We build three-phase brushless alternators for generating sets. Each needs an automatic voltage regulator in its terminal box, fed by the machine itself and wired up by the set builder's fitter.

1. Volume is 20,000 a year. Aim for a works cost of €20.
2. It runs from the alternator's 230 V output at 50 or 60 Hz, and builds up from a few volts of residual voltage, with no battery.
3. It feeds an exciter field of 15 ohms: 3.5 A DC continuously, and at least 80 V during load steps.
4. It holds the output within 1 %, and brings it back to 97 % within 0.3 s of a full-load step. It senses one phase or three, on 400 and 480 V machines.
5. It lowers the voltage at underspeed, pulls back an overloaded field after 5 to 12 s, and shows its state by lamps. The fitter sets the levels with a screwdriver while the set runs.
6. It must not disturb other equipment on the alternator's output.
7. It bolts to four M4 holes on 124 x 86 mm, within 170 x 130 mm and 50 mm high, and weighs at most 450 g.
8. Wires end in M3 lugs up to 6 mm wide and may be pulled with 40 N (IEC 60999). Changing the number of sensed phases needs no soldering. It also takes a remote 100 kilohm potentiometer and our 2 x 2 accessory plug at 4.8 mm pitch.
9. A standard 5 x 20 mm fuse (IEC 60127) breaks a 1 kA fault. It comes out with at most 50 N and does not shake loose.
10. The terminal box is closed and earthed. Inside it are -30 to +60 °C, engine vibration, damp, dust and some moving cooling air. Losses stay under 12 W.
11. The maker moulds plastics, stamps strip and assembles circuit boards. Its moulds open in one straight line, without slides, and final fitting is by hand with ordinary tools.

# The design

### What the field and the box demand

The field needs 3.5 A x 15 ohms = 52.5 V in steady running and 80 V when forced. I size the power path for 4 A. A half wave of 230 V has a mean of 0.45 x 230 = 103 V, so one half wave is enough.

Vibration acts on a choke, large capacitors and cooled semiconductors, which cannot hang on solder alone. Damp and dust reach everything. The earthed box guards against touch only while it is closed.

### Choosing the power stage and the body

| Choice | Taken | Weighed against it | Why that loses |
|---|---|---|---|
| Field control | one thyristor, half wave, with a freewheel diode | linear transistor | (103 - 52.5) V x 3.5 A = 177 W, against 12 W allowed |
| | | full-wave bridge | 80 V needs no 207 V mean; two devices always conduct, and four must be bought |
| Protection | open tray, board sealed in resin | closed box, coated board | neither a lid nor coating holds heavy parts |
| Tray | plastic | cast aluminium | about 60 cm³ of tray would gain some 90 g: 535 g, over the limit; it would also need earthing and insulation from a live circuit |
| Resin level | 3.5 mm over the board | filled to the rim | 7.5 mm more over some 9,000 mm² of free area adds about 70 g: 515 g |

The €20 aim decides for the open tray and the single thyristor.

### A cross-shaped pocket between four bolts

The bolt pattern fixes the corners. The pocket is a cross, 144 x 75 mm and 112 x 106.6 mm, and the four feet stand in its notches, outside the resin. Each foot has a deep counterbore, so the bolt heads sit more than 5 mm below the terminal links.

Plastic creeps, so the bolts get conical washers, lock nuts and only 0.25 N m above running torque. That gives 0.25 / (0.2 x 0.004) = 312 N on about 22 mm² under a 7 mm washer, or 14 MPa. At 1.5 N m it would be 84 MPa, which crushes the seat.

Twelve posts hold the board 3.2 mm above the floor. Resin enters through a 5 mm hole near the middle of the board and pushes air out of four 3.5 mm vents. It is a soft polyurethane, because a hard resin would strain the solder joints in the cold.

### Two boards

The main board carries line voltage and field current in 70 µm copper. A track 2.6 mm wide has 0.18 mm² of section. Thick copper does not suit fine tracks, so the control electronics sit on a small board of their own, potted in a shell and joined by two pin strips. The strips have one and two rows, so the module fits only one way round.

A small pilot thyristor fires the main one. Until the control wakes, it passes every half wave, which builds up the machine from its residual voltage.

### Thirteen terminals that a fitter can rewire

The terminals stand at 7.62 mm pitch, with room for 6 mm lugs. A thread in the 0.8 mm contact would hold only 0.8 / 0.5 = 1.6 turns, so an M3 nut is trapped under each contact.

For single-phase sensing, two long brass jumpers tie alternate terminals, one from each side of the row. A short one ties in the control supply and the field's plus. They are forked, and each washer rises with its screw, so they slide out once the screws are loose. Their section is 3 x 0.6 = 1.8 mm², or 2.2 A/mm² at 4 A.

### Heat, noise and the fuse

At 4 A and about 1 V, thyristor and diode together shed some 4 W. Each has its own finned sink, 29 mm tall, bridging the small parts at 12.5 mm above the board. Both sinks share one section.

The choke has 64 turns of 1 mm wire on a powder core and, with a film capacitor, keeps firing noise off the line. It stands on its rim: 25.5 x 12.5 mm of board instead of 25.5 x 25.5 mm.

The fuse sits in two separate spring clips. Their springs start 4 mm above the board, 0.5 mm clear of the resin.

### A cover over the live parts

The whole circuit is live, sinks included, while the fitter turns the trimmers with the box open. A vented plastic cover therefore stands on the tray's rim. It follows the pocket's cross, and four tapping screws hold it. The fitter takes it off to bolt down and wire the unit.

Its middle clears the fins by 3.5 mm, with slots above them and an air gap under the rear edge. Its arms are 12 mm lower. One has a slot 7.6 mm wide over the trimmers and an opening for the accessory socket, and the lamps look out under its edge. The wires leave under the other through a gap 8 mm high. Near one end of it a long jumper stands 0.5 mm outside the cover's wall, within a finger's reach, so an eave 8.5 mm deep roofs each end. A slot 10 mm wide over the fuse admits an insulated puller. None of these gaps lets in a finger 12 mm thick.

### Making the pieces at 20,000 a year

| Piece | Material | Process | What it asks of the shape |
|---|---|---|---|
| Tray, cover, module shell | PC-ABS V0 | injection moulding | straight pull, draft, even walls |
| Barrier strip | PBT-GF30 V0 | injection moulding | parting at the deck, draft both ways |
| Contacts | brass C260, tinned | progressive die | bend radius of one thickness |
| Jumpers | brass C260 | blanking; one bend step on the short one | webs wider than the thickness |
| Fuse clips | phosphor bronze, tinned | progressive die | wide radii along the grain |
| Heat sinks | aluminium 6063-T6 | extruded, sawn, drilled | one section, round groove roots |
| Choke | iron powder core, copper wire | pressed; wound | open eye |
| Boards | FR4 | etched, drilled, plated | copper spacing |
| Resin, potting | polyurethane | poured | fill holes and vents |

Bought parts are the semiconductors, capacitors, resistors, varistor, four single-turn trimmers, three lamps, accessory socket, pin strips, fuse, nuts, spring pins, terminal screws with captive washers, the tapping screws of the cover and the cooled devices, and the spring washers of those devices.

### Order of assembly

1. Solder the pin strips to the module board, lay it in the upturned shell and pot it.
2. Press the pins into the sinks and screw on the greased devices. Wind the choke. Drop the nuts into the barrier strip, insert the contacts and stake them.
3. Load the main board, resistors before the sinks that cover them. Solder and test.
4. Set the board on the tray's posts and pour the resin level.
5. Fit fuse, jumpers and terminal screws, screw on the cover, then set the trimmers.

### Check against the brief

| Need | Verdict |
|---|---|
| 1. €20 | not costed; served by the open tray, half-wave stage and shared sink section; the cover adds to it |
| 2. 230 V supply, build-up | to be tested |
| 3. 3.5 A, 80 V | sized for 4 A; 103 V before drops, and 80 V while the dipping supply keeps 80 / 0.45 = 178 V; as 80 V drives up to 80 / 15 = 5.3 A, the power path and the 5 A fuse must still be worked out for that over the overload delay; to be tested hot |
| 4. Within 1 %; 400 and 480 V machines | to be tested |
| 4. 97 % within 0.3 s | missed on large machines: estimate 0.15 to 0.4 s |
| 5. Underspeed, overload, lamps, setting | lamps and four trimmers fitted; overload delay estimated at 8 s; to be tested |
| 6. Interference | to be tested |
| 7. Fit, size | met: holes on 124 x 86 mm; 153.6 x 115 x 46 mm over lamps and cover, within 170 x 130 x 50 mm |
| 7. 450 g | estimate 400 + 45 = 445 g with the cover; to be tested |
| 8. Lugs, rewiring, potentiometer, plug | lugs met by bays 6.5 mm wide for 6 mm, except at the low-supply terminal (below); rewiring met by the loose jumpers; terminals and a 2 x 2 socket at 4.8 mm pitch fitted, potentiometer and plug to be tried on them |
| 8. 40 N pull | to be tested |
| 9. 1 kA fault | met by the fuse's 1.5 kA rating |
| 9. Fuse force, shaking | to be tested |
| 10. Under 12 W | estimate 8 W; to be tested |
| 10. Climate, vibration | designed for -40 to +70 °C without the cover; to be tested with it |
| 11. Straight moulds, hand fitting | straight moulds met: no undercuts, walls drafted 0.6 to 1.5°, but the tray's rim is still too thin under the lamps (below); fitting open: the bolts' 0.25 N m takes a torque screwdriver, which the buyer must agree to |

Trade-offs I accept, and what is still open:

- The supply must stay under 250 V, so a 480 V machine, with 277 V a phase, needs a lower tapping for it, yet one that still gives 178 V in the dip of a load step, to force the field with 80 V. Do these machines have one?
- Large machines recover too slowly, and a full-wave bridge, which would force the field harder, brings losses to 8 + 4 = 12 W, the limit. This regulator must be released only for machines that it brings back within 0.3 s on test. The others need a stronger power stage that stays under 12 W; it has still to be worked out, and the model doesn't have it. Do they warrant a regulator of their own?
- Lost sensing has no trip of its own; the overload limit and the fuse alone would let the output run far too high until they act. So the control module also watches its own supply and cuts off firing above a level set for the tapping, at most 250 V; to be tested.
- A slow exciter may overshoot by an estimated 13 % at build-up, and quick machines hunt if the stability trimmer is set high. As 1.13 x 230 = 260 V breaks the 250 V limit, the module raises its set voltage gradually, at a rate to be tested.
- The sinks run warmer under the cover, by an amount to be tested. A thin tool pushed through one of its slots still reaches live parts, so the trimmers' slot needs guides for the screwdriver before release; the model doesn't have them yet. The cover may come off for wiring only with the machine stopped. It leaves 4 mm of height and some 5 g to spare.
- Apart from the cover, fuse, jumpers and terminal screws, nothing can be replaced; any other fault means a new unit.
- A jumper's bow runs 2 mm in front of the terminals it skips, so a lug there must enter from the other side of the row. At the low-supply terminal, a film capacitor stands about 7 mm away on that side, so a straight lug doesn't fit. Either the capacitor moves or the buyer agrees to a lug bent up; this is still open.
- The lamps' cradles leave only 0.3 mm of the rim's overhang below them. That is too thin to mould reliably: the lamps must sit higher, or the cradles cut right through the overhang, before the mould is made.

The overvoltage cut-off and the gradual build-up belong to the control module's circuit, which has no shape in the model that follows. Please hold the release until both of them and the cover are tested.

design.py (build123d, millimetres) builds the pieces and their assembly, and ends with product, the parts list, where each made piece names the folder of its shop programs. Its other words: bodies: what moves as one, the first standing still; joins: how the copies of a body hold; joints: a tree, each at 0 in the pose drawn; holds_by: the pair that keeps a setting, or hand, or load; flexible: thin and springy; order: each copy with the way it comes from, and how far; show: about six seconds of the product at work; stands: false if it is held, hung or bolted down; mounted: what a wall, door or bench holds; set: formed after fitting; part_of: the larger machine; in_place: wound, tied or threaded where it sits; yearly: how many are made in a year; spec: the ratings, loads, sizes and flows of such a product; tools: tool points with their payload. Part 1 of 2:

FILE: design.py
"""Automatic voltage regulator for a brushless alternator: 230 V in, 4 A of field current out."""
from functools import cache
from math import cos, radians, sin

from build123d import *


# Tray
RIM_L, RIM_W, RIM_T, RIM_CUT, RIM_Z = 152, 115, 2, 13.5, 23
POCKET = [(144, 75), (112, 106.6)]  # the two bars of a cross, at the rim
WALL, FLOOR_Z, DRAFT, FINE_DRAFT = 2.2, 5, 1.5, 0.6
FOOT, FOOT_R = 11, 3
# for the alternator's M4 screws, ISO 4762, on conical spring washers 7 across, at 0.25 N m over their lock nuts' running torque;
# the heads then lie 5.9 under the nearest jumper
BOLTS, BOLT_D, COUNTERBORE_D, BOLT_SEAT_Z = (124, 86), 5.2, 8, 13
POST_D, POST_H = 3, 3.2
POSTS = [(x, s * y) for x, y in [(-47, 42), (-47, 12), (-8, 49), (17, 49), (20, 22), (58, 35)] for s in (1, -1)]
PANEL_RIBS = [(0, -38.5, 103, 0.5), (0, 36.5, 103, 0.5), (8.5, -1, 0.5, 75), (38, -1, 59, 0.5), (-19, 44, 0.5, 15), (18, 44, 0.5, 15)]
PIPS_AT, PIP_PITCH, PIP_D = (-65, -1.4), 5.2, 1.4  # on the underside, one for each terminal

# Main board and resin
BOARD_T, BOARD_GAP, TAIL = 1.6, 0.7, 3  # TAIL: leads below the board's top
BOARD_Z = FLOOR_Z + WALL + POST_H
TOP = BOARD_Z + BOARD_T
POUR_HOLE = 5, [(16.5, -5.8)]  # near the middle and open from above: the nozzle fills the room under the board through it
VENTS = 3.5, [(-68, -33), (-68, 33), (24, -49), (44, 41)]  # for the air ahead of the resin
RESIN_COVER = 3.5

# Barrier strip; from the front: sensing 6 to 1, control supply, low-supply link, field, 60 Hz link, common, remote trimmer
WAYS = ["T6", "T5", "T4", "T3", "T2", "T1", "T0", "B", "FP", "FM", "HZ", "GND", "POT"]
STRIP_X, STRIP_Y, PITCH = -48.5, -0.7, 7.62
STRIP_W, STRIP_H, STRIP_WALL, BARRIER_T, ARCH_R = 11.6, 15.8, 1.1, 1.2, 8
STRIP_L = len(WAYS) * PITCH + BARRIER_T + 0.2
DECK_Z, DECK_T = 10.6, 3.6
CONTACT_T, CONTACT_W, CONTACT_L, BEND_R = 0.8, 6, 5.8, 0.8
THREAD, SCREW_L, SCREW_HOLE = 3, 8, 3.2  # M3 at 0.5 N m, for two lugs to 6 wide
NUT_FLATS, NUT_H, NUT_PLAY = 5.5, 2.4, 0.15  # ISO 4032, trapped under the contact
LOCK_D, LOCK_BORE, LOCK_T, NECK_D, NECK_L = 5.5, 2.75, 0.45, 2.6, 0.8  # the washer is captive on the neck above the thread
STAKE_W, STAKE_H = 4.5, 0.8  # the tang's end, spread under the deck
LEG_W, LEG_PLAY, PIN_W, PIN_HOLE = 3, 0.3, 1.3, 1.8
LEG_X = -(CONTACT_L / 2 + BEND_R + CONTACT_T / 2)
SEAT_Z = DECK_Z + CONTACT_T
JUMPER_T, JUMPER_W, JUMPER_REACH, JUMPER_R, FORK_D, FORK_SLOT = 0.6, 3, 9.5, 4, 5.8, 3.2  # the bow ends at the edge of the counterbore
LONG_FINGERS, SHORT_FINGERS = (-2, 0, 2), (-1, 0, 2)  # ways from the middle finger
FORKS = [1, 1, 1, 1, 1, 2, 1, 0, 1, 0, 0, 0, 0]  # under each screw
HEAD_D, HEAD_H = 5.6, 2.4

# Heat sinks and their TO-220 devices
SINK_X, SINK_YS = -21.2, (13.4, 39.7)
SINK_W, SINK_L, SINK_H, SINK_LEG, SINK_CLEAR = 49.8, 20, 29, 3.2, 12.5
SINK_LEG_XS = (1.3, 45.6)  # the first backs the device, and its sole steps back from the device's pads
SINK_PINS = [(x + SINK_LEG / 2, y) for x, y in zip(SINK_LEG_XS, (7, -7))]  # one in each leg, soldered into the board
SINK_PIN_D, SINK_PIN_L, SINK_PIN_DEPTH, SINK_PIN_HOLE = 1.5, 8, 5.5, 1.8  # ISO 8752; its holes in the leg and in the board
GROOVE_X, FIN_PITCH, GROOVE_TOP, GROOVE_ROOT = 6.1, 5.08, 3.7, 2.1
GROOVE_DEPTHS, TIP_R, ROOT_R = (6.5, 9, 10.5, 11, 9, 6.5, 3.5), 0.45, 1
FAN_FINS = [(39.6, SINK_H), (41.5, 27.3), (SINK_W, SINK_H), (SINK_W, 27.8), (39.8, 24.4), (39.8, 22.9), (SINK_W, 22.7),
            (SINK_W, 21.5), (33, 17.6), (33, 16.3), (SINK_W, 13.9), (SINK_W, SINK_CLEAR)]
CHANNEL_Z, CHANNEL_DEPTH, CHANNEL_W, CREST_W, CREST_PITCH = 17.5, 8, 3, 2.2, 1.1  # ribbed for a screw ISO 7049 ST2.9 x 9.5
TAB_W, TAB_T, TAB_H, TAB_HOLE, CASE_T, CASE_H, CASE_Z = 10, 1.3, 15.4, 3.6, 4.5, 9, 4.9
LEAD_W, LEAD_T, SHOULDER_W, SHOULDER_L = 0.8, 0.5, 1.3, 3.5  # the shoulders stay above the board
GRID, LEAD_X, CRANK = 2.54, -2.7, 4.4  # the anode lead is cranked forward below its shoulder, for creepage
DIODE_LEADS = [(LEAD_X, GRID), (LEAD_X, -GRID)]
THYRISTOR_LEADS = [DIODE_LEADS[0], (LEAD_X - CRANK, 0), DIODE_LEADS[1]]
WASHER_D, WASHER_BORE, WASHER_T = 6.2, 3.1, 0.8

# Choke, standing on its rim
CHOKE_AT = (-21.2, -8.8)
COIL_D, COIL_EYE, COIL_W, COIL_R, WIRE, COIL_TURNS = 25.5, 10, 12.5, 2.8, 1, 64
CORE_D, CORE_EYE, CORE_W, CORE_R = 23, 14, 9.5, 1.2
COIL_GAP = 1  # between the first turn and the last, at the bottom; cut on the outside only
CHOKE_LEADS = [(x, 0.6 - COIL_W / 2) for x in (-GRID, GRID)]

# Control module
MODULE_AT, MODULE_L, MODULE_W, MODULE_H = (27.5, -22.9), 54.4, 28, 10
MODULE_R, MODULE_EDGE = 0.8, 0.3  # upright corners, top edge
SHELL_PARTING = MODULE_H - MODULE_EDGE
SHELL_WALL, LEDGE, CARD_L, CARD_W = 1.2, 2, 51.2, 24.8
FILL_D, FILL_X, CARD_CUT = 3, -9.1, 2.5  # the potting goes in through a hole in the board, the air out past its cut corners
HEADER_PIN, HEADER_OUT, HEADER_WAYS = 0.64, 3, 8
HEADERS = [(-23.5, 1), (22.2, 2)]  # x and rows: unlike, so that the module fits one way
COLUMN, ROWS, CHIP_COLUMNS = 2.6, {2: 9.5, 1: 5.7, -1: -5.7, -2: -9.5}, (-6, -1, 4)  # grid of its parts
ROW_ROOM, CHIP_ROOM = (16 * COLUMN, 3, 1.9), (8.8, 7, 1.9)

# Fuse 5 x 20, IEC 60127, and its clips
FUSE_AT, FUSE_Z, FUSE_L, CAP_D, CAP_L, TUBE_D = (-27.4, -45.8), 11, 20, 5.2, 5, 4.8
CLIP_X, CLIP_W, CLIP_T, PINCH = 7.25, 5.5, 0.4, 0.25  # drawn free: the cap spreads each jaw by PINCH, with 4 N
CLIP_Z = RESIN_COVER + 0.5  # the shoulders of its two legs hold the whole spring above the resin
WRAP, FLARE, LAND, LIP = 15, 35, 0.5, 1.2
CLIP_LEG_W, CLIP_PIN_W, CLIP_HOLE = 2.4, 1.3, 1.6
EAR_W, EAR_Z = 1.8, 4.2  # an ear of each jaw stops the fuse's end
CLIP_R, JAW_R = BEND_R + CLIP_T / 2, (CAP_D + CLIP_T) / 2  # to the middle of the strip
CLIP_BASE = JAW_R - PINCH - CLIP_R - (CLIP_R + JAW_R) * (1 - cos(radians(WRAP))) - LAND * sin(radians(WRAP))
CLIP_RISE = FUSE_Z - CLIP_Z - CLIP_T / 2 - CLIP_R - (CLIP_R + JAW_R) * sin(radians(WRAP)) - LAND * cos(radians(WRAP))
GRAIN_R = 3 * CLIP_T  # for the bends along the grain
CLIP_LEADS = [(way * (CLIP_W / 2 + GRAIN_R + CLIP_T / 2), 0) for way in (1, -1)]

# Bent strips: (straight, angle, inside radius) for each bend, then the last straight
JAW = [(CLIP_BASE, 90, BEND_R), (CLIP_RISE, -WRAP, BEND_R), (LAND, 2 * WRAP, CAP_D / 2), (LAND, -WRAP - FLARE, BEND_R)], LIP
EAR = [(CLIP_W / 2, 90, GRAIN_R)], 0.6
CLIP_LEG = [(CLIP_W / 2, -90, GRAIN_R)], CLIP_Z - GRAIN_R
ANODE_LEAD = [(SHOULDER_L, -90, LEAD_T), (CRANK - 3 * LEAD_T, 90, LEAD_T)], CASE_Z + TAIL - SHOULDER_L - 3 * LEAD_T
JOGGLE_X, JOGGLE_L, JOGGLE_ANGLE = -5.6, 2, 25
JOGGLE_RAMP = (JUMPER_T - 3 * JUMPER_T * (1 - cos(radians(JOGGLE_ANGLE)))) / sin(radians(JOGGLE_ANGLE))
JOGGLE = [(LAND, JOGGLE_ANGLE, JUMPER_T), (JOGGLE_RAMP, -JOGGLE_ANGLE, JUMPER_T)], LAND
CONTACT_LEG = [(CONTACT_L / 2, -90, BEND_R)], DECK_Z - BEND_R

# Trimmers, lamps and socket
TRIMMERS = ["voltage", "stability", "underspeed", "overload"]
TRIMMER_X, TRIMMER_Y, TRIMMER_PITCH, TRIMMER_W, TRIMMER_H = 66, 32.2, 7.62, 6.8, 4.8
TRIMMER_Z = RESIN_COVER - 0.5  # its foot is bedded in the resin
TRIMMER_TOP = TRIMMER_Z + TRIMMER_H
SWAGE = 1.4, 0.3, 0.8  # a flat on each lead of a trimmer or lamp stands on the board and sets its height
ROTOR_D, ROTOR_H, TURN = 3.6, 1.5, 135  # TURN: from the middle to either stop
TRIMMER_LEADS = [(0, GRID), (-GRID, 0), (0, -GRID)]
LED_X, LED_Y, LED_PITCH, LED_Z, LED_D, LED_L, LED_PLAY = 69, 0, 7.62, 24.3, 5, 8.6, 0.5
LED_LEADS = [(-2.6, way * GRID / 2) for way in (-1, 1)]  # bent 2 from the lens
NOTCH_Y, NOTCH_W, NOTCH_DEPTH = -23, 8, 1  # in the rim, beside the socket
SOCKET_AT, SOCKET_W, SOCKET_H, SOCKET_PITCH, CAVITY = (65.8, -29), 10.8, 23, 4.8, 3.9
SOCKET_LEADS = [(x * SOCKET_PITCH / 2, y * SOCKET_PITCH / 2) for x in (-1, 1) for y in (-1, 1)]

# Cover, on the tray's rim
COVER_T, COVER_TOPS = 1.5, (34, 46)  # its tops over the two bars of the pocket
COVER_SCREWS, LUG_W, LUG_T, LUG_R, LUG_ROOT = (121.6, 108), 6, 2, 2.5, 4  # for screws ISO 7049 ST2.9 x 9.5
COVER_BOSS_H, COVER_PILOT_D, COVER_PILOT_DEPTH = 8, 2.5, 8.5  # in the tray
COVER_GAPS = [(-66, 0, 22, 101, 8), (73, LED_Y - LED_PITCH, 4, 21.3, 4.8), (3.7, 55, 50, 8, 6)]  # under its edge, for wires, lamps and air
COVER_EAVE = -61.25, 44.25, 9.5, 12.5  # at each end of the wires' gap, over the jumper that reaches past the wall

# Large two-lead parts: diameter, length and pitch of the leads; then each one's size, x, y and turn
FILM, DISC, VARISTOR, RESERVOIR, TIMER = (14.5, 30.5, 35), (10.5, 4, 7.5), (11, 5.5, 7.5), (10, 20, 5), (8, 11.5, 3.5)
R_1W, R_2W, R_3W = (3.3, 10, 13), (4.3, 12, 15), (5, 15.5, 20)
TWO_LEADS = {"C1": (FILM, -34.8, 16.6, 180), "C2": (FILM, 45, 19.2, 180), "C3": (RESERVOIR, 37.6, 47, 270), "C4": (TIMER, 49.3, 47, 90),
             "RV5": (VARISTOR, -37.3, 42, 20), "C5": (DISC, -58.3, 25.3, 0), "R19": (R_1W, -6.9, -11.5, 180), "R20": (R_1W, -2.9, -11.5, 0),
             "R21": (R_3W, 6.8, 1.6, 270), "R22": (R_2W, 33, 33, 180), "R23": (R_2W, -66.2, 12.5, 0)}
STAND_OFF, SLEEVE, LEAD_HOLE, POWER_HOLE = 0.5, 0.2, 1, 1.2

# Machine-placed parts: length, width, pitch of the leads and a box's height; then each one's size, x, y and turn
R_SHORT, R_SMALL, R_LARGE = (6.3, 2.5, 3 * GRID), (6.3, 2.5, 4 * GRID), (9.9, 3.6, 5 * GRID)
DO35, DO41 = (4, 2, 3 * GRID), (5.2, 2.7, 4 * GRID)
BOX_LARGE, BOX_MEDIUM, BOX_TALL = (26.5, 6, 22.5, 12), (18, 5, 15, 10), (10, 2.5, 7.5, 13.5)
BOX_SMALL, BOX_THIN = (7.2, 3.5, 5, 8), (7.2, 2.5, 5, 6.5)
PILOT_AT, PILOT_D, PILOT_Z = (26, -2.4), 9.4, 2.5  # TO-39 can
STARTER_AT, STARTER_D = (9.6, 38), 5.2  # TO-92, under the rear sink
CHAIN_XS, CHAIN_Y, CHAIN_PITCH = (-23, -10.2), -22.6, 3.1  # second and third resistors of the six sensing chains
FIRSTS, FIRST_Y, FIRST_PITCH = [(R_SHORT, -35.1), (R_SMALL, -36.3)], -20.1, 4  # the first ones' line pads are staggered for creepage
DIODE_X, DIODE_Y, DIODE_PITCH = -63.3, -2.6, 3.25
LIFT, SOLDER_D = 0.35, 2.5
PLACED = {
    **{f"R{3 * n + 1}": (*FIRSTS[n % 2], FIRST_Y - n * FIRST_PITCH, 0) for n in range(6)},
    **{f"R{3 * n + k}": (R_SMALL, x, CHAIN_Y - n * CHAIN_PITCH, 0) for n in range(6) for k, x in enumerate(CHAIN_XS, 2)},
    **{f"D{k + 7}": (DO41, DIODE_X, DIODE_Y - k * DIODE_PITCH, 0) for k in range(9)},
    "D5": (DO41, 33, 17.3, 270), "D6": (DO41, -9.7, 11, 270), "R25": (R_LARGE, -0.8, 12.6, 270),
    "R26": (R_LARGE, 3.7, 12.6, 270), "R27": (R_SMALL, 9.2, 11, 90), "R28": (R_LARGE, 14.1, 12.6, 270),
    "R29": (R_SMALL, 55.2, 31, 270), "R30": (R_SMALL, 57.1, 18.5, 90), "R31": (R_SMALL, 54, 18.5, 90),
    "C6": (BOX_SMALL, 8.8, -3.3, 0), "C7": (BOX_MEDIUM, -58.7, 9.3, 90), "C8": (BOX_THIN, -62.8, 27.5, 90),
    "C9": (BOX_LARGE, 2, -44.8, 180), "C10": (BOX_LARGE, 39.1, -40.4, 180), "C11": (BOX_LARGE, 45.4, -2.3, 0),
    "C12": (BOX_LARGE, 62.3, -8.2, 270), "C13": (BOX_SMALL, 30.2, -46.1, 180), "C14": (BOX_SMALL, 39.5, -46.1, 180),
    "C15": (BOX_SMALL, 48.8, -46.1, 0), "C16": (BOX_SMALL, -59.8, 34.4, 180), "C17": (BOX_TALL, -46, 51.1, 180),
    # between the sinks and under the rear one
    "D16": (DO41, -5.9, 27.2, 180), "R36": (R_LARGE, -5.9, 32, 0), "R24": (R_LARGE, -5.9, 41, 0), "R38": (R_LARGE, 13.4, 32, 0),
    "D17": (DO35, 17.3, 37.5, 0), "R35": (R_SMALL, -8.3, 46.3, 0), "R33": (R_SMALL, 4.2, 46.3, 0), "R37": (R_SMALL, 16.7, 46.3, 0),
    "R32": (R_SMALL, -8.3, 49.6, 0), "R39": (R_SMALL, 4.2, 49.6, 0), "R34": (R_SMALL, 16.7, 49.6, 0),
}

# Places
ON = (Align.CENTER, Align.CENTER, Align.MIN)
board_place = Pos(0, 0, BOARD_Z)
strip_place = Pos(STRIP_X, STRIP_Y, TOP)
way_places = {way: strip_place * Pos(0, (k - len(WAYS) // 2) * PITCH) for k, way in enumerate(WAYS)}
sink_places = [Pos(SINK_X, y, TOP) for y in SINK_YS]
choke_place, module_place, socket_place = (Pos(*at, TOP) for at in (CHOKE_AT, MODULE_AT, SOCKET_AT))
choke_axis = Axis((0, 0, COIL_D / 2), (0, 1, 0))
header_places = [module_place * Pos(x, 0) for x, _ in HEADERS]
fuse_place = Pos(*FUSE_AT, TOP + FUSE_Z)
clip_places = [Pos(*FUSE_AT, TOP) * Rot(Z=turn) * Pos(CLIP_X, 0) for turn in (180, 0)]
trimmer_places = [Pos(TRIMMER_X, TRIMMER_Y - k * TRIMMER_PITCH, TOP) for k in range(len(TRIMMERS))]
led_places = [Pos(LED_X, LED_Y - k * LED_PITCH, TOP) for k in range(3)]
part_places = {ref: Pos(x, y, TOP) * Rot(Z=turn) for ref, (_, x, y, turn) in TWO_LEADS.items()}


def spots(places, leads):
    """Where the leads of a piece fall, for each of its places."""
    return [tuple((place * Pos(*lead)).position)[:2] for place in places for lead in leads]


def pair(pitch):
    return [(0, -pitch / 2), (0, pitch / 2)]


def header_leads(rows):
    return [((row - (rows - 1) / 2) * GRID, ((HEADER_WAYS - 1) / 2 - k) * GRID) for row in range(rows) for k in range(HEADER_WAYS)]


# Plated holes of the hand-fitted pieces: reference, drill, centres
MAIN_HOLES = {
    "J1": (PIN_HOLE, spots(way_places.values(), [(LEG_X, 0)])),
    "J2": (LEAD_HOLE, spots(header_places[:1], header_leads(1))),
    "J3": (LEAD_HOLE, spots(header_places[1:], header_leads(2))),
    "J4": (POWER_HOLE, spots([socket_place], SOCKET_LEADS)),
    "Q1": (POWER_HOLE, spots(sink_places[:1], THYRISTOR_LEADS)),
    "D1": (POWER_HOLE, spots(sink_places[1:], DIODE_LEADS)),
    **{f"HS{k}": (SINK_PIN_HOLE, spots([place], SINK_PINS)) for k, place in enumerate(sink_places, 1)},
    "L1": (POWER_HOLE, spots([choke_place], CHOKE_LEADS)),
    "F1": (CLIP_HOLE, spots(clip_places, CLIP_LEADS)),
    **{ref: (LEAD_HOLE, spots([part_places[ref]], pair(size[2]))) for ref, (size, *_) in TWO_LEADS.items()},
    **{f"RV{k}": (LEAD_HOLE, spots([place], TRIMMER_LEADS)) for k, place in enumerate(trimmer_places, 1)},
    **{f"D{k}": (LEAD_HOLE, spots([place], LED_LEADS)) for k, place in enumerate(led_places, 2)},
}
CARD_HOLES = {f"J{k}": (LEAD_HOLE, spots([Pos(x, 0)], header_leads(rows))) for k, (x, rows) in enumerate(HEADERS, 1)}


def cross(grow, outer_r):
    """The pocket's outline, grown all round."""
    with BuildSketch() as outline:
        for length, width in POCKET:
            RectangleRounded(length + 2 * grow, width + 2 * grow, outer_r)
        fillet(outline.vertices().sort_by_distance((0, 0, 0))[:4], 5 - grow)
    return outline.sketch


def bent_strip(width, thickness, bends, last):
    """A strip that lies on z = 0, runs along +x and bends upward at positive angles."""
    with BuildPart() as strip:
        with BuildLine():
            at, way = Vector(0, 0, thickness / 2), Vector(1, 0, 0)
            for straight, angle, radius in bends:
                start = Line(at, at + way * straight) @ 1
                at = start + way.rotate(Axis.Y, -angle / 2) * (2 * radius + thickness) * sin(radians(abs(angle) / 2))
                TangentArc(start, at, tangent=way)
                way = way.rotate(Axis.Y, -angle)
            Line(at, at + way * last)
        with BuildSketch(Plane.YZ):
            Rectangle(width, thickness, align=(Align.CENTER, Align.MIN))
        sweep()
    return strip.part


def wires(leads, d, top):
    """Upright leads through the board."""
    with BuildPart() as leads_down:
        with Locations(*[(x, y, -TAIL) for x, y in leads]):
            Cylinder(d / 2, TAIL + top, align=ON)
    return leads_down.part


def ring_section(outside, eye, width, radius):
    """The section of a ring about the choke's axis."""
    with BuildSketch(Plane.XY.offset(COIL_D / 2)) as profile:
        with Locations(((outside + eye) / 4, 0)):
            RectangleRounded((outside - eye) / 2, width, radius)
    return profile.sketch


@cache
def tray_room():
    with BuildPart() as room:
        with BuildSketch(-Plane.XY.offset(RIM_Z)):
            add(cross(0, 1.2))
        extrude(amount=RIM_Z - FLOOR_Z - WALL, taper=DRAFT)
        fillet(room.edges().group_by(Axis.Z)[0], 0.6)
        with BuildSketch(Plane.XY.offset(FLOOR_Z + WALL)):
            with Locations(*POSTS):
                Circle(POST_D / 2)
        extrude(amount=POST_H, taper=DRAFT, mode=Mode.SUBTRACT)
    return room.part


def make_tray():
    with BuildPart() as tray:
        with BuildSketch(-Plane.XY.offset(RIM_Z - RIM_T)):
            add(cross(WALL, 1.2 + WALL))
        extrude(amount=RIM_Z - RIM_T - FLOOR_Z, taper=DRAFT)
        fillet(tray.edges().group_by(Axis.Z)[0], 1)
        with BuildSketch():  # feet
            with GridLocations(*BOLTS, 2, 2):
                RectangleRounded(FOOT, FOOT, FOOT_R)
        extrude(amount=RIM_Z - RIM_T, taper=-FINE_DRAFT)
        with BuildSketch(Plane.XY.offset(RIM_Z - RIM_T)) as rim:
            Rectangle(RIM_L, RIM_W)
            chamfer(rim.vertices(), RIM_CUT)
            fillet(rim.vertices(), 4)
        extrude(amount=RIM_T, taper=DRAFT)
        with BuildSketch(-Plane.XY.offset(RIM_Z - RIM_T)):  # bosses for the cover's screws
            with GridLocations(COVER_SCREWS[0] - LUG_ROOT, COVER_SCREWS[1], 2, 2):
                RectangleRounded(LUG_W + LUG_ROOT, LUG_W, LUG_R)
        extrude(amount=COVER_BOSS_H, taper=FINE_DRAFT)
        with BuildSketch(-Plane.XY.offset(RIM_Z)):
            with GridLocations(*COVER_SCREWS, 2, 2):
                Circle(COVER_PILOT_D / 2)
        extrude(amount=COVER_PILOT_DEPTH, taper=FINE_DRAFT, mode=Mode.SUBTRACT)
        add(tray_room(), mode=Mode.SUBTRACT)
        for plane, d, depth, draft in (Plane.XY, BOLT_D, BOLT_SEAT_Z, DRAFT), (-Plane.XY.offset(RIM_Z), COUNTERBORE_D, RIM_Z - BOLT_SEAT_Z, FINE_DRAFT):
            with BuildSketch(plane):
                with GridLocations(*BOLTS, 2, 2):
                    Circle(d / 2)
            extrude(amount=depth, taper=draft, mode=Mode.SUBTRACT)
        with BuildSketch(Plane.YZ.offset(LED_X)):  # cradles of the lamps, and the notch
            with Locations(*[(place.position.Y, LED_Z) for place in led_places]):
                Circle(LED_D / 2 + LED_PLAY)
            with Locations((NOTCH_Y, RIM_Z)):
                Trapezoid(NOTCH_W, 2 * NOTCH_DEPTH, 80, rotation=180)
        extrude(amount=LED_L, mode=Mode.SUBTRACT)
        with BuildSketch(Plane.XY.offset(FLOOR_Z)):  # fine ribs that divide the underside into panels, and the pips
            for x, y, length, width in PANEL_RIBS:
                with Locations((x, y)):
                    Rectangle(length, width)
            with Locations(PIPS_AT), GridLocations(0, PIP_PITCH, 1, len(WAYS)):
                Circle(PIP_D / 2)
        extrude(amount=-0.25)
    return tray.part


def make_cover():
    """Stands on the rim around the pocket; its eaves hide two of the bolts."""
    with BuildPart() as cover:
        with BuildSketch(Plane.XY.offset(RIM_Z)):  # two flanges that end in the screw lugs
            with GridLocations(0, COVER_SCREWS[1], 1, 2):
                RectangleRounded(COVER_SCREWS[0] + LUG_W, LUG_W, LUG_R)
        extrude(amount=LUG_T, taper=FINE_DRAFT)
        for grow, mode in (COVER_T, Mode.ADD), (0, Mode.SUBTRACT):  # outside, then inside
            for (length, width), top in zip(POCKET, COVER_TOPS):
                with BuildSketch(Plane.XY.offset(RIM_Z)):
                    RectangleRounded(length + 2 * grow, width + 2 * grow, 1.2 + grow)
                extrude(amount=top - RIM_Z - COVER_T + grow, taper=FINE_DRAFT, mode=mode)
        x, y, length, width = COVER_EAVE
        with Locations(*[(x, side * y, RIM_Z + COVER_GAPS[0][4]) for side in (1, -1)]):
            Box(length, width, COVER_T, align=ON)
        with BuildSketch(Plane.XY.offset(RIM_Z)):
            with GridLocations(*COVER_SCREWS, 2, 2):
                Circle(SCREW_HOLE / 2)
            with Locations((TRIMMER_X, TRIMMER_Y - 1.5 * TRIMMER_PITCH)):
                RectangleRounded(TRIMMER_W + 0.8, 3 * TRIMMER_PITCH + TRIMMER_W + 0.8, 1)
            with Locations(SOCKET_AT):
                RectangleRounded(SOCKET_W + 1, SOCKET_W + 5, 1)
            with Locations(FUSE_AT):
                RectangleRounded(FUSE_L + 6, 10, 1)
            with Locations((SINK_X + SINK_W / 2, sum(SINK_YS) / 2)), GridLocations(6, SINK_YS[1] - SINK_YS[0], 9, 2):  # vents
                RectangleRounded(3, SINK_L, 1.4)
        extrude(amount=COVER_TOPS[1], mode=Mode.SUBTRACT)
        for x, y, length, width, height in COVER_GAPS:
            with Locations((x, y, RIM_Z)):
                Box(length, width, height, align=ON, mode=Mode.SUBTRACT)
    return cover.part


@cache
def make_main_board():
    with BuildPart() as board:
        with BuildSketch():
            add(cross(-BOARD_GAP, 1))
            for d, centres in [*MAIN_HOLES.values(), POUR_HOLE, VENTS]:
                with Locations(*centres):
                    Circle(d / 2, mode=Mode.SUBTRACT)
        extrude(amount=BOARD_T)
    return board.part


@cache
def strip_block():
    """Drafted both ways from the deck, where the mould parts."""
    with BuildPart() as block:
        with BuildSketch(Plane.XY.offset(DECK_Z)):
            Rectangle(STRIP_W, STRIP_L)
        extrude(amount=DECK_Z, both=True, taper=FINE_DRAFT)
    return block.part


def make_barrier_strip():
    with BuildPart() as strip:
        add(strip_block())
        with BuildSketch(Plane.XZ):  # arched tops of the barriers
            with Locations((0, STRIP_H - ARCH_R)):
                Circle(ARCH_R)
            Rectangle(2 * STRIP_W, STRIP_H)
        extrude(amount=RIM_W / 2, both=True, mode=Mode.INTERSECT)
        with BuildSketch(Plane.YZ):  # bays between them
            with Locations((0, DECK_Z)), GridLocations(PITCH, 0, len(WAYS), 1):
                Trapezoid(PITCH - BARRIER_T + 0.1, STRIP_H - DECK_Z + 1, 90 + FINE_DRAFT, align=(Align.CENTER, Align.MIN))
        extrude(amount=STRIP_W, both=True, mode=Mode.SUBTRACT)
        with BuildSketch():  # a cell under each screw
            with GridLocations(0, PITCH, 1, len(WAYS)):
                RectangleRounded(STRIP_W - 2 * STRIP_WALL, PITCH - BARRIER_T, 0.6)
        extrude(amount=DECK_Z - DECK_T, taper=FINE_DRAFT, mode=Mode.SUBTRACT)
        with BuildSketch(Plane.XY.offset(DECK_Z - DECK_T)):  # holes for each screw, leg and tang
            with GridLocations(0, PITCH, 1, len(WAYS)):
                Circle(THREAD / 2 + 0.3)
                with GridLocations(-2 * LEG_X, 0, 2, 1):
                    Rectangle(CONTACT_T + LEG_PLAY, LEG_W + LEG_PLAY)
        extrude(amount=DECK_T, mode=Mode.SUBTRACT)
        with BuildSketch(Plane.XY.offset(DECK_Z)):  # pockets that keep the nuts from turning
            with GridLocations(0, PITCH, 1, len(WAYS)):
                RegularPolygon((NUT_FLATS + NUT_PLAY) / 2, 6, major_radius=False)
                Rectangle(CONTACT_T + LEG_PLAY - 2 * LEG_X, LEG_W + LEG_PLAY)
        extrude(amount=-NUT_H - NUT_PLAY, mode=Mode.SUBTRACT)
    return strip.part


def stamped_contact(proud):
    """The contact before staking; its tang stands so far below the deck."""
    with BuildPart() as contact:
        with Locations((0, 0, DECK_Z)):
            add(bent_strip(LEG_W, CONTACT_T, *CONTACT_LEG), rotation=(0, 0, 180))
            add(bent_strip(LEG_W, CONTACT_T, CONTACT_LEG[0], DECK_T - BEND_R + proud))
        with BuildSketch(Plane.XY.offset(DECK_Z)):
            Rectangle(CONTACT_L, CONTACT_W)
        extrude(amount=CONTACT_T)
        with Locations((LEG_X, 0, -TAIL)):
            Box(CONTACT_T, PIN_W, TAIL, align=ON)
        Hole(SCREW_HOLE / 2)
    return contact.part


def make_terminal_contact():
    with BuildPart() as contact:
        add(stamped_contact(0))
        with Locations((-LEG_X, 0, DECK_Z - DECK_T - STAKE_H)):
            Box(CONTACT_T, STAKE_W, STAKE_H, align=ON)
    return contact.part


def make_terminal_nut():
    with BuildPart() as nut:
        with BuildSketch():
            RegularPolygon(NUT_FLATS / 2, 6, major_radius=False)
            Circle(THREAD / 2, mode=Mode.SUBTRACT)
        extrude(amount=NUT_H)
    return nut.part


def make_lock_washer():
    """A ribbed conical washer, pressed flat."""
    with BuildPart() as washer:
        Cylinder(LOCK_D / 2, LOCK_T, align=ON)
        Hole(LOCK_BORE / 2)
    return washer.part


def jumper(fingers):
    ys = [k * PITCH for k in fingers]
    with BuildPart() as link:
        with BuildSketch() as flat:
            for a, b in zip(ys, ys[1:]):  # one bow from each finger to the next
                with Locations((0, (a + b) / 2)):
                    RectangleRounded(2 * JUMPER_REACH, b - a + JUMPER_W, JUMPER_R)
                    RectangleRounded(2 * (JUMPER_REACH - JUMPER_W), b - a - JUMPER_W, JUMPER_R - JUMPER_W, mode=Mode.SUBTRACT)
            split(bisect_by=Plane.YZ, keep=Keep.BOTTOM)
            fillet(flat.vertices().sort_by_distance((-JUMPER_REACH, 0, 0))[0], 0.5)
            with Locations(*[(0, y) for y in ys]):  # forks under the screw heads
                RectangleRounded(FORK_D - 1.4, FORK_D, 1.2)
                with Locations((FORK_D / 2, 0)):
                    SlotCenterToCenter(FORK_D, FORK_SLOT, mode=Mode.SUBTRACT)
        extrude(amount=JUMPER_T)
    return link.part


def make_long_jumper():
    return jumper(LONG_FINGERS)


def make_short_jumper():
    with BuildPart() as link:
        add(jumper(SHORT_FINGERS))
        with Locations((JOGGLE_X, SHORT_FINGERS[0] * PITCH)):  # this finger steps up onto the long jumper
            beyond = Box(2 * FORK_D, PITCH, 3 * JUMPER_T, align=(Align.MIN, Align.CENTER, Align.CENTER), mode=Mode.SUBTRACT)
            add(bent_strip(JUMPER_W, JUMPER_T, *JOGGLE))
        fork = jumper(SHORT_FINGERS) & Pos(JOGGLE_L, 0) * beyond
        add(Pos(Z=JUMPER_T) * fork)
    return link.part


def pan_screw(d, length):
    with BuildPart() as screw:
        Cylinder(HEAD_D / 2, HEAD_H, align=ON)
        fillet(screw.edges().sort_by(Axis.Z)[-1], 1.3)
        with Locations((0, 0, -length)):
            Cylinder(d / 2, length, align=ON)
        for plane in Plane.XZ, Plane.YZ:  # cross recess
            with BuildSketch(plane):
                with Locations((0, HEAD_H)):
                    RegularPolygon(1.7, 4)
            extrude(amount=0.35, both=True, mode=Mode.SUBTRACT)
    return screw.part


def make_terminal_screw():
    with BuildPart() as screw:
        add(pan_screw(THREAD, SCREW_L))
        with BuildSketch():
            Circle(HEAD_D / 2)
            Circle(NECK_D / 2, mode=Mode.SUBTRACT)
        extrude(amount=-NECK_L, mode=Mode.SUBTRACT)
    return screw.part


def make_device_screw():
    return pan_screw(2.9, 9.5)


def make_spring_washer():
    with BuildPart() as washer:
        Cylinder(WASHER_D / 2, WASHER_T, align=ON)
        Hole(WASHER_BORE / 2)
        with Locations((WASHER_D / 2, 0, WASHER_T / 2)):
            Box(WASHER_D, 0.25, 4 * WASHER_T, rotation=(30, 0, 0), mode=Mode.SUBTRACT)
    return washer.part


@cache
def make_heat_sink():
    near, far = SINK_LEG_XS
    legs = [(far + SINK_LEG, SINK_CLEAR), (far + SINK_LEG, 0), (far, 0), (far, SINK_CLEAR),
            (near + SINK_LEG, SINK_CLEAR), (near + SINK_LEG, 0), (near, 0), (near, CASE_Z - 2), (0, CASE_Z - 0.5)]
    corners = dict.fromkeys([*FAN_FINS, *legs, (0, SINK_H)], TIP_R)
    for k, depth in enumerate(GROOVE_DEPTHS):
        x, root = GROOVE_X + k * FIN_PITCH, SINK_H - depth
        corners |= {(x - GROOVE_TOP / 2, SINK_H): TIP_R, (x - GROOVE_ROOT / 2, root): ROOT_R,
                    (x + GROOVE_ROOT / 2, root): ROOT_R, (x + GROOVE_TOP / 2, SINK_H): TIP_R}
    with BuildPart() as sink:
        with BuildSketch(Plane.XZ):
            with BuildLine():
                Polyline(*corners, close=True)
            make_face()
            for radius in TIP_R, ROOT_R:
                fillet([vertices().sort_by_distance(at)[0] for at in corners if corners[at] == radius], radius)
            with Locations((0, CHANNEL_Z)):  # screw channel
                RectangleRounded(2 * CHANNEL_DEPTH, CREST_W, 0.4, mode=Mode.SUBTRACT)
            for side in 1, -1:  # the grooves of its two walls lie half a pitch apart, as the thread does
                with Locations((CHANNEL_DEPTH / 2 + side * CREST_PITCH / 4, CHANNEL_Z + side * CREST_W / 2)), GridLocations(CREST_PITCH, 0, 6, 1):
                    RegularPolygon((CHANNEL_W - CREST_W) / 2, 4, mode=Mode.SUBTRACT)
        extrude(amount=SINK_L / 2, both=True)
        with Locations(*SINK_PINS):
            Cylinder(SINK_PIN_D / 2, SINK_PIN_DEPTH, align=ON, mode=Mode.SUBTRACT)
    return sink.part


def make_sink_pin():
    with BuildPart() as pin:
        with BuildSketch(Plane.XY.offset(-TAIL)):
            Circle(SINK_PIN_D / 2)
            Circle(SINK_PIN_D / 2 - 0.3, mode=Mode.SUBTRACT)
            Rectangle(0.2, SINK_PIN_D, align=(Align.CENTER, Align.MAX), mode=Mode.SUBTRACT)
        extrude(amount=SINK_PIN_L)
    return pin.part


def make_device_tab():
    with BuildPart() as tab:
        with BuildSketch(Plane.YZ):
            with Locations((0, CASE_Z + TAB_H / 2)):
                Rectangle(TAB_W, TAB_H)
            with Locations((0, CHANNEL_Z)):
                Circle(TAB_HOLE / 2, mode=Mode.SUBTRACT)
        extrude(amount=-TAB_T)
    return tab.part


def make_diode():
    with BuildPart() as case:
        with Locations((-(CASE_T + TAB_T) / 2, 0, CASE_Z)):
            Box(CASE_T - TAB_T, TAB_W, CASE_H, align=ON)
        for width, length in (SHOULDER_W, SHOULDER_L), (LEAD_W, CASE_Z + TAIL):
            with Locations(*[(x, y, CASE_Z - length) for x, y in DIODE_LEADS]):
                Box(LEAD_T, width, length, align=ON)
    return case.part


def bent_lead(plane, d, *points):
    """A lead that rises through the board at its first point."""
    with BuildPart() as lead:
        with BuildLine(plane) as path:
            FilletPolyline(*points, radius=d)
        with BuildSketch(Plane(path.line @ 0)):
            Circle(d / 2)
        sweep()
    return lead.part


def make_thyristor():
    with BuildPart() as case:
        add(make_diode())
        with Locations((LEAD_X, 0, CASE_Z - SHOULDER_L)):
            Box(LEAD_T, SHOULDER_W, SHOULDER_L, align=ON)
        with Locations((LEAD_X - LEAD_T / 2, 0, CASE_Z)):
            add(bent_strip(LEAD_W, LEAD_T, *ANODE_LEAD), rotation=(0, 90, 0))
    return case.part


def make_choke_core():
    with BuildPart() as core:
        revolve(ring_section(CORE_D, CORE_EYE, CORE_W, CORE_R), choke_axis)
    return core.part


@cache
def make_choke_winding():
    """One wire, in two layers in the eye; drawn as closed turns that touch."""
    step = 360 / COIL_TURNS
    crest, valley = (ring_section(COIL_D - d, COIL_EYE + d, COIL_W - d, COIL_R - d / 2) for d in (0, 0.7 * WIRE))
    with BuildPart() as turn:
        loft([valley.rotate(choke_axis, -step / 2), crest, valley.rotate(choke_axis, step / 2)])
    with BuildPart() as winding:
        add([turn.part.rotate(choke_axis, k * step) for k in range(COIL_TURNS)])
        Box(COIL_GAP, CORE_W - 2 * CORE_R - 1, COIL_D - CORE_D, align=ON, mode=Mode.SUBTRACT)
        add(wires(CHOKE_LEADS, WIRE, (COIL_D - COIL_EYE) / 4))
        add(make_choke_core(), mode=Mode.SUBTRACT)
    return winding.part


def module_block():
    """Drafted from the top edge, where the mould parts."""
    with BuildPart() as block:
        with BuildSketch(-Plane.XY.offset(MODULE_H)):
            RectangleRounded(MODULE_L, MODULE_W, MODULE_R)
        extrude(amount=MODULE_H, taper=FINE_DRAFT)
        fillet(block.edges().group_by(Axis.Z)[-1], MODULE_EDGE)
    return block.part


def module_room():
    """The shell's inside, with four ledges for the board."""
    with BuildPart() as room:
        with BuildSketch():
            RectangleRounded(MODULE_L - 2 * SHELL_WALL, MODULE_W - 2 * SHELL_WALL, MODULE_R)
        extrude(amount=MODULE_H - SHELL_WALL, taper=FINE_DRAFT)
        fillet(room.edges().group_by(Axis.Z)[-1], SHELL_WALL / 2)
        with BuildSketch(-Plane.XY.offset(MODULE_H - SHELL_WALL)):
            with GridLocations(CARD_L - 6, MODULE_W - 2 * SHELL_WALL, 2, 2):
                Rectangle(1, LEDGE + 1)
        extrude(amount=MODULE_H - SHELL_WALL - GRID - BOARD_T, taper=FINE_DRAFT, mode=Mode.SUBTRACT)
    return room.part


def make_module_shell():
    with BuildPart() as shell:
        add(module_block())
        add(module_room(), mode=Mode.SUBTRACT)
    return shell.part


def card_outline():
    with BuildSketch() as card:
        Rectangle(CARD_L, CARD_W)
        chamfer(card.vertices(), CARD_CUT)
        with Locations((FILL_X, 0)):
            Circle(FILL_D / 2, mode=Mode.SUBTRACT)
    return card.sketch


def make_module_board():
    with BuildPart() as board:
        with BuildSketch():
            add(card_outline())
            for d, centres in CARD_HOLES.values():
                with Locations(*centres):
                    Circle(d / 2, mode=Mode.SUBTRACT)
        extrude(amount=BOARD_T)
    return board.part


def make_header(rows):
    with BuildPart() as header:
        Box(rows * GRID, HEADER_WAYS * GRID, GRID, align=ON)
        with Locations(*[(x, y, -TAIL) for x, y in header_leads(rows)]):
            Box(HEADER_PIN, HEADER_PIN, TAIL + GRID + HEADER_OUT, align=ON)
    return header.part


def make_module_potting():
    with BuildPart() as potting:
        add(module_room())
        with BuildSketch(Plane.XY.offset(GRID)):
            add(card_outline())
        extrude(amount=BOARD_T, mode=Mode.SUBTRACT)
        add([Pos(x, 0) * make_header(rows) for x, rows in HEADERS], mode=Mode.SUBTRACT)
        with Locations(*[(column * COLUMN, 0, GRID + BOARD_T) for column in CHIP_COLUMNS]):
            Box(*CHIP_ROOM, align=ON, mode=Mode.SUBTRACT)
        with Locations(*[(-COLUMN / 2, y, GRID + BOARD_T) for y in ROWS.values()]):
            Box(*ROW_ROOM, align=ON, mode=Mode.SUBTRACT)
    return potting.part


@cache
def make_fuse_clip():
    with BuildPart() as clip:
        with Locations((0, 0, CLIP_Z)):
            for width, arm, turn in (CLIP_W, JAW, 90), (CLIP_W, JAW, -90), (CLIP_LEG_W, CLIP_LEG, 0), (CLIP_LEG_W, CLIP_LEG, 180):
                add(bent_strip(width, CLIP_T, *arm), rotation=(0, 0, turn))
        for side in 1, -1:
            with Locations((0, side * (CLIP_BASE + BEND_R + CLIP_T), CLIP_Z + EAR_Z)):
                add(bent_strip(EAR_W, CLIP_T, *EAR), rotation=(side * 90, 0, 0))
        with Locations(*[(x, y, -TAIL) for x, y in CLIP_LEADS]):
            Box(CLIP_T, CLIP_PIN_W, TAIL, align=ON)
    return clip.part


def make_fuse():
    with BuildPart() as tube:
        Cylinder(TUBE_D / 2, FUSE_L - (CAP_D - TUBE_D), rotation=(0, 90, 0))
    return tube.part


def make_fuse_cap():
    with BuildPart() as cap:
        with Locations(((FUSE_L - CAP_L) / 2, 0)):
            Cylinder(CAP_D / 2, CAP_L, rotation=(0, 90, 0))
        add(make_fuse(), mode=Mode.SUBTRACT)
    return cap.part


def make_trimmer():
    with BuildPart() as trimmer:
        with BuildSketch(Plane.XY.offset(TRIMMER_Z)):
            RectangleRounded(TRIMMER_W, TRIMMER_W, 0.3)
        extrude(amount=TRIMMER_H)
        with Locations((0, 0, TRIMMER_TOP)):
            Hole(ROTOR_D / 2 + 0.05, ROTOR_H)
            with PolarLocations(TRIMMER_W / 2 - 0.4, 7, 180 - TURN, 2 * TURN, endpoint=True):  # ticks of the scale
                Box(1.4, 0.4, 0.5, mode=Mode.SUBTRACT)
        add(wires(TRIMMER_LEADS, 0.6, TRIMMER_Z))
        with Locations(*TRIMMER_LEADS):
            Box(*SWAGE, align=ON)
    return trimmer.part


def make_trimmer_rotor():
    with BuildPart() as rotor:
        Cylinder(ROTOR_D / 2, ROTOR_H, align=ON)
        with Locations((0, 0, ROTOR_H)):
            for turn in 45, -45:
                Box(2.8, 0.6, ROTOR_H, rotation=(0, 0, turn), mode=Mode.SUBTRACT)
    return rotor.part


def make_led():
    z = LED_Z - TOP
    with BuildPart() as led:
        with BuildSketch(Plane.XY.offset(z)) as half:
            Rectangle(LED_L, LED_D / 2, align=Align.MIN)
            fillet(half.vertices().sort_by_distance((LED_L, LED_D, 0))[0], LED_D / 2 - 0.1)
            Rectangle(1, LED_D / 2 + 0.4, align=Align.MIN)
        revolve(axis=Axis((0, 0, z), (1, 0, 0)))
        for x, y in LED_LEADS:
            add(bent_lead(Plane.XZ.offset(y), 0.6, (x, -TAIL), (x, z), (0, z)))
        with Locations(*LED_LEADS):
            Box(*SWAGE, align=ON)
    return led.part


def make_socket():
    with BuildPart() as socket:
        with BuildSketch():
            RectangleRounded(SOCKET_W, SOCKET_W, 0.6)
        extrude(amount=SOCKET_H)
        with Locations((0, -SOCKET_W / 2)), GridLocations(SOCKET_PITCH, 0, 2, 1):  # ribs
            Box(1.2, 1.6, 12.5, align=ON)
        with BuildSketch(Plane.XY.offset(SOCKET_H)):  # the square cavities key the plug
            for x, y in SOCKET_LEADS:
                with Locations((x, y)):
                    Circle(CAVITY / 2) if y > 0 else RectangleRounded(CAVITY, CAVITY, 1.2)
        extrude(amount=-12, mode=Mode.SUBTRACT)
        add(wires(SOCKET_LEADS, 1, SOCKET_H - 5))
    return socket.part


def axial(d, length, pitch, edge):
    """A round body that lies along y, its leads bent down."""
    z = d / 2 + STAND_OFF
    with BuildPart() as body:
        with Locations((0, 0, z)):
            Cylinder(d / 2, length, rotation=(90, 0, 0))
        fillet(body.edges().filter_by(GeomType.CIRCLE), edge)
        for _, y in pair(pitch):
            add(bent_lead(Plane.YZ, 0.8, (y, -TAIL), (y, z), (0, z)))
    return body.part


def make_disc(d, thickness, pitch):
    """A dipped disc that stands on its two leads."""
    with BuildPart() as body:
        with Locations((0, 0, d / 2 + STAND_OFF)):
            Cylinder(d / 2, thickness, rotation=(0, 90, 0))
        fillet(body.edges().filter_by(GeomType.CIRCLE), thickness / 2 - 0.2)
        add(wires(pair(pitch), 0.6, d / 2))
    return body.part


def make_can(d, height, pitch):
    """An electrolytic capacitor without its sleeve."""
    with BuildPart() as body:
        Cylinder(d / 2 - SLEEVE, height - SLEEVE, align=ON)
        fillet(body.edges().sort_by(Axis.Z)[-1], 0.6)
        with Locations((0, 0, height - SLEEVE)):  # scored vent
            for turn in 45, -45:
                Box(0.6 * d, 0.3, 0.3, rotation=(0, 0, turn), mode=Mode.SUBTRACT)
        add(wires(pair(pitch), 0.6, 0))
    return body.part


def make_sleeve(d, height, pitch):
    with BuildPart() as body:
        Cylinder(d / 2, height, align=ON)
        fillet(body.edges().sort_by(Axis.Z)[-1], 0.6 + SLEEVE)
        Hole(0.35 * d)
        add(make_can(d, height, pitch), mode=Mode.SUBTRACT)
    return body.part


def make_film_capacitor():
    return axial(*FILM, edge=0.5)


def make_resistor(size):
    return axial(*size, edge=size[0] / 3)


@cache
def placed_part(length, width, pitch, height=None):
    """The room that a machine-placed part takes in the resin."""
    with BuildPart() as room:
        if height:
            Box(length, width, height, align=ON)
        else:
            with Locations((0, 0, LIFT + width / 2)):
                Cylinder(width / 2, length, rotation=(0, 90, 0))
            Box(pitch + 0.8, 0.8, LIFT + width / 2 + 0.4, align=ON)  # leads
        add(wires(pair(pitch), min(SOLDER_D, width - 0.4), STAND_OFF), rotation=(0, 0, 90))  # solder joints
    return room.part


def transistor(d):
    """The room of a round body on three leads, the middle one toward +x."""
    with BuildPart() as room:
        with Locations((0, 0, PILOT_Z)):
            Cylinder(d / 2, RESIN_COVER, align=ON)
        add(wires([(GRID, 0), *pair(2 * GRID)], POWER_HOLE, RESIN_COVER))
    return room.part


def pilot_can():
    with BuildPart() as room:
        add(transistor(PILOT_D))
        with Locations((0, 0, PILOT_Z)):
            Box(PILOT_D / 2 + 1.1, 1, RESIN_COVER, rotation=(0, 0, 225), align=(Align.MIN, Align.CENTER, Align.MIN))  # index tab
    return room.part


def make_resin():
    """What also seeps into the cells of the barrier strip is left out."""
    bodies = {FILM: [make_film_capacitor()], **{size: [make_disc(*size)] for size in (VARISTOR, DISC)},
              **{size: [make_can(*size), make_sleeve(*size)] for size in (RESERVOIR, TIMER)},
              **{size: [make_resistor(size)] for size in (R_1W, R_2W, R_3W)}}
    standing = [([strip_place], strip_block()), ([module_place], module_block()), ([socket_place], make_socket()),
                (header_places[:1], make_header(1)), (header_places[1:], make_header(2)), (way_places.values(), make_terminal_contact()),
                (sink_places, wires(SINK_PINS, SINK_PIN_D, SINK_PIN_DEPTH)), (sink_places, make_heat_sink()),
                (sink_places[:1], make_thyristor()), (sink_places[1:], make_diode()), (clip_places, make_fuse_clip()),
                ([choke_place], make_choke_core()), ([choke_place], make_choke_winding()), (trimmer_places, make_trimmer()), (led_places, make_led()),
                ([Pos(*PILOT_AT, TOP)], pilot_can()), ([Pos(*STARTER_AT, TOP) * Rot(Z=180)], transistor(STARTER_D))]
    standing += [([part_places[ref]], body) for ref, (size, *_) in TWO_LEADS.items() for body in bodies[size]]
    with BuildPart() as resin:
        add(tray_room())
        split(bisect_by=Plane.XY.offset(TOP + RESIN_COVER), keep=Keep.BOTTOM)
        with BuildSketch(Plane.XY.offset(BOARD_Z)):  # the board; solder fills its plated holes
            add(cross(-BOARD_GAP, 1))
            for d, centres in POUR_HOLE, VENTS:
                with Locations(*centres):
                    Circle(d / 2, mode=Mode.SUBTRACT)
        extrude(amount=BOARD_T, mode=Mode.SUBTRACT)
        for places, piece in standing:
            add([place * piece for place in places], mode=Mode.SUBTRACT)
        add([Pos(x, y, TOP) * Rot(Z=turn) * placed_part(*size) for size, x, y, turn in PLACED.values()], mode=Mode.SUBTRACT)
    return resin.part

if __name__ == "__main__":
    contact, terminal_screw, long_jumper = make_terminal_contact(), make_terminal_screw(), make_long_jumper()
    nut, lock_washer, sink_pin = make_terminal_nut(), make_lock_washer(), make_sink_pin()
    tab, washer, device_screw = make_device_tab(), make_spring_washer(), make_device_screw()
    trimmer, rotor, led, film, cap = make_trimmer(), make_trimmer_rotor(), make_led(), make_film_capacitor(), make_fuse_cap()
    seat, on_tab = Pos(0, 0, SEAT_Z), Pos(-TAB_T, 0, CHANNEL_Z) * Rot(Y=-90)
    on_forks = [place * seat * Pos(Z=n * JUMPER_T) for n, place in zip(FORKS, way_places.values())]
    assembly = Compound(children=[
        Location() * make_tray(),  # Tray
        board_place * make_main_board(),  # Main board
        Location() * make_resin(),  # Resin
        strip_place * make_barrier_strip(),  # Barrier strip
        *[place * contact for place in way_places.values()],  # Terminal contact
        *[place * Pos(Z=DECK_Z - NUT_H) * nut for place in way_places.values()],  # Terminal nut
        way_places["T4"] * seat * long_jumper,  # Long jumper-1
        way_places["T3"] * seat * Rot(Z=180) * long_jumper,  # Long jumper-2
        way_places["T0"] * seat * make_short_jumper(),  # Short jumper
        *[place * lock_washer for place in on_forks],  # Lock washer
        *[place * Pos(Z=LOCK_T) * terminal_screw for place in on_forks],  # Terminal screw
        *[place * make_heat_sink() for place in sink_places],  # Heat sink
        *[place * Pos(*at) * sink_pin for place in sink_places for at in SINK_PINS],  # Sink pin
        sink_places[0] * make_thyristor(),  # Thyristor
        sink_places[0] * tab,  # Thyristor tab
        sink_places[1] * make_diode(),  # Freewheel diode
        sink_places[1] * tab,  # Diode tab
        *[place * on_tab * washer for place in sink_places],  # Spring washer
        *[place * on_tab * Pos(Z=WASHER_T) * device_screw for place in sink_places],  # Device screw
        choke_place * make_choke_core(),  # Choke core
        choke_place * make_choke_winding(),  # Choke winding
        module_place * make_module_shell(),  # Module shell
        module_place * Pos(Z=GRID) * make_module_board(),  # Module board
        module_place * make_module_potting(),  # Module potting
        header_places[0] * make_header(1),  # Sensing header
        header_places[1] * make_header(2),  # Control header
        *[place * make_fuse_clip() for place in clip_places],  # Fuse clip
        fuse_place * make_fuse(),  # Fuse
        *[fuse_place * Rot(Z=turn) * cap for turn in (180, 0)],  # Fuse cap
        *[place * trimmer for place in trimmer_places],  # Trimmer
        *[place * Pos(Z=TRIMMER_TOP - ROTOR_H) * rotor for place in trimmer_places],  # Trimmer rotor
        led_places[0] * led,  # Yellow LED
        led_places[1] * led,  # Green LED
        led_places[2] * led,  # Red LED
        socket_place * make_socket(),  # Accessory socket
        *[part_places[ref] * film for ref in ("C1", "C2")],  # Film capacitor
        part_places["C3"] * make_can(*RESERVOIR),  # Reservoir capacitor
        part_places["C3"] * make_sleeve(*RESERVOIR),  # Large capacitor sleeve
        part_places["C4"] * make_can(*TIMER),  # Delay capacitor
        part_places["C4"] * make_sleeve(*TIMER),  # Small capacitor sleeve
        part_places["C5"] * make_disc(*DISC),  # Disc capacitor
        part_places["RV5"] * make_disc(*VARISTOR),  # Varistor
        *[part_places[ref] * make_resistor(R_1W) for ref in ("R19", "R20")],  # Small resistor
        part_places["R22"] * make_resistor(R_2W),  # Medium resistor
        part_places["R23"] * make_resistor(R_2W),  # Snubber resistor
        part_places["R21"] * make_resistor(R_3W),  # Large resistor
        Location() * make_cover(),  # Cover
        *[Pos(x * COVER_SCREWS[0] / 2, y * COVER_SCREWS[1] / 2, RIM_Z + LUG_T) * device_screw for x in (1, -1) for y in (1, -1)],  # Cover screw
    ])


def copies(name, count):
    return [f"{name}-{k}" for k in range(1, count + 1)]


def lower(*names):
    return {"put": list(names), "from": [0, 0, 1], "travel": 40}


def cooled(k, *device):
    """A power device screwed to its sink; the thermal paste between them is not drawn."""
    parts = device, [f"Spring washer-{k}"], [f"Device screw-{k}"]
    return {"group": f"sink {k}", "steps": [{"put": [f"Heat sink-{k}"]}, {"put": SOLDER_PINS[2 * k - 2:2 * k], "from": [0, 0, -1], "travel": 10},
                                            *[{"put": list(part), "from": [-1, 0, 0], "travel": 15} for part in parts]]}


CONTACTS, LEDS = copies("Terminal contact", len(WAYS)), ["Yellow LED-1", "Green LED-1", "Red LED-1"]
PIN_STRIPS, SLEEVES = ["Sensing header-1", "Control header-1"], ["Large capacitor sleeve-1", "Small capacitor sleeve-1"]
SOLDER_PINS = copies("Sink pin", 4)
LEADED = [*copies("Fuse clip", 2), *copies("Trimmer", 4), *copies("Film capacitor", 2), *LEDS, "Accessory socket-1", "Varistor-1", "Disc capacitor-1",
          "Reservoir capacitor-1", "Delay capacitor-1"]
RESISTORS = [*copies("Small resistor", 2), "Medium resistor-1", "Large resistor-1", "Snubber resistor-1"]
LARGE_CAN, SMALL_CAN = "electrolytic capacitor 47 uF 160 V, 105 C, 10 x 20", "electrolytic capacitor 47 uF 63 V, 105 C, 8 x 11.5, low leakage"
THYRISTOR, DIODE = "thyristor 1000 V 12 A, TO-220, insulated tab", "rectifier diode 1000 V 10 A, TO-220, insulated tab"
FUSE, TRIMMER = "fuse 5x20, ceramic, F 5 A 250 V, 1.5 kA", "sealed cermet trimmer 7 mm, single turn, 0.5 W, stand-off leads"
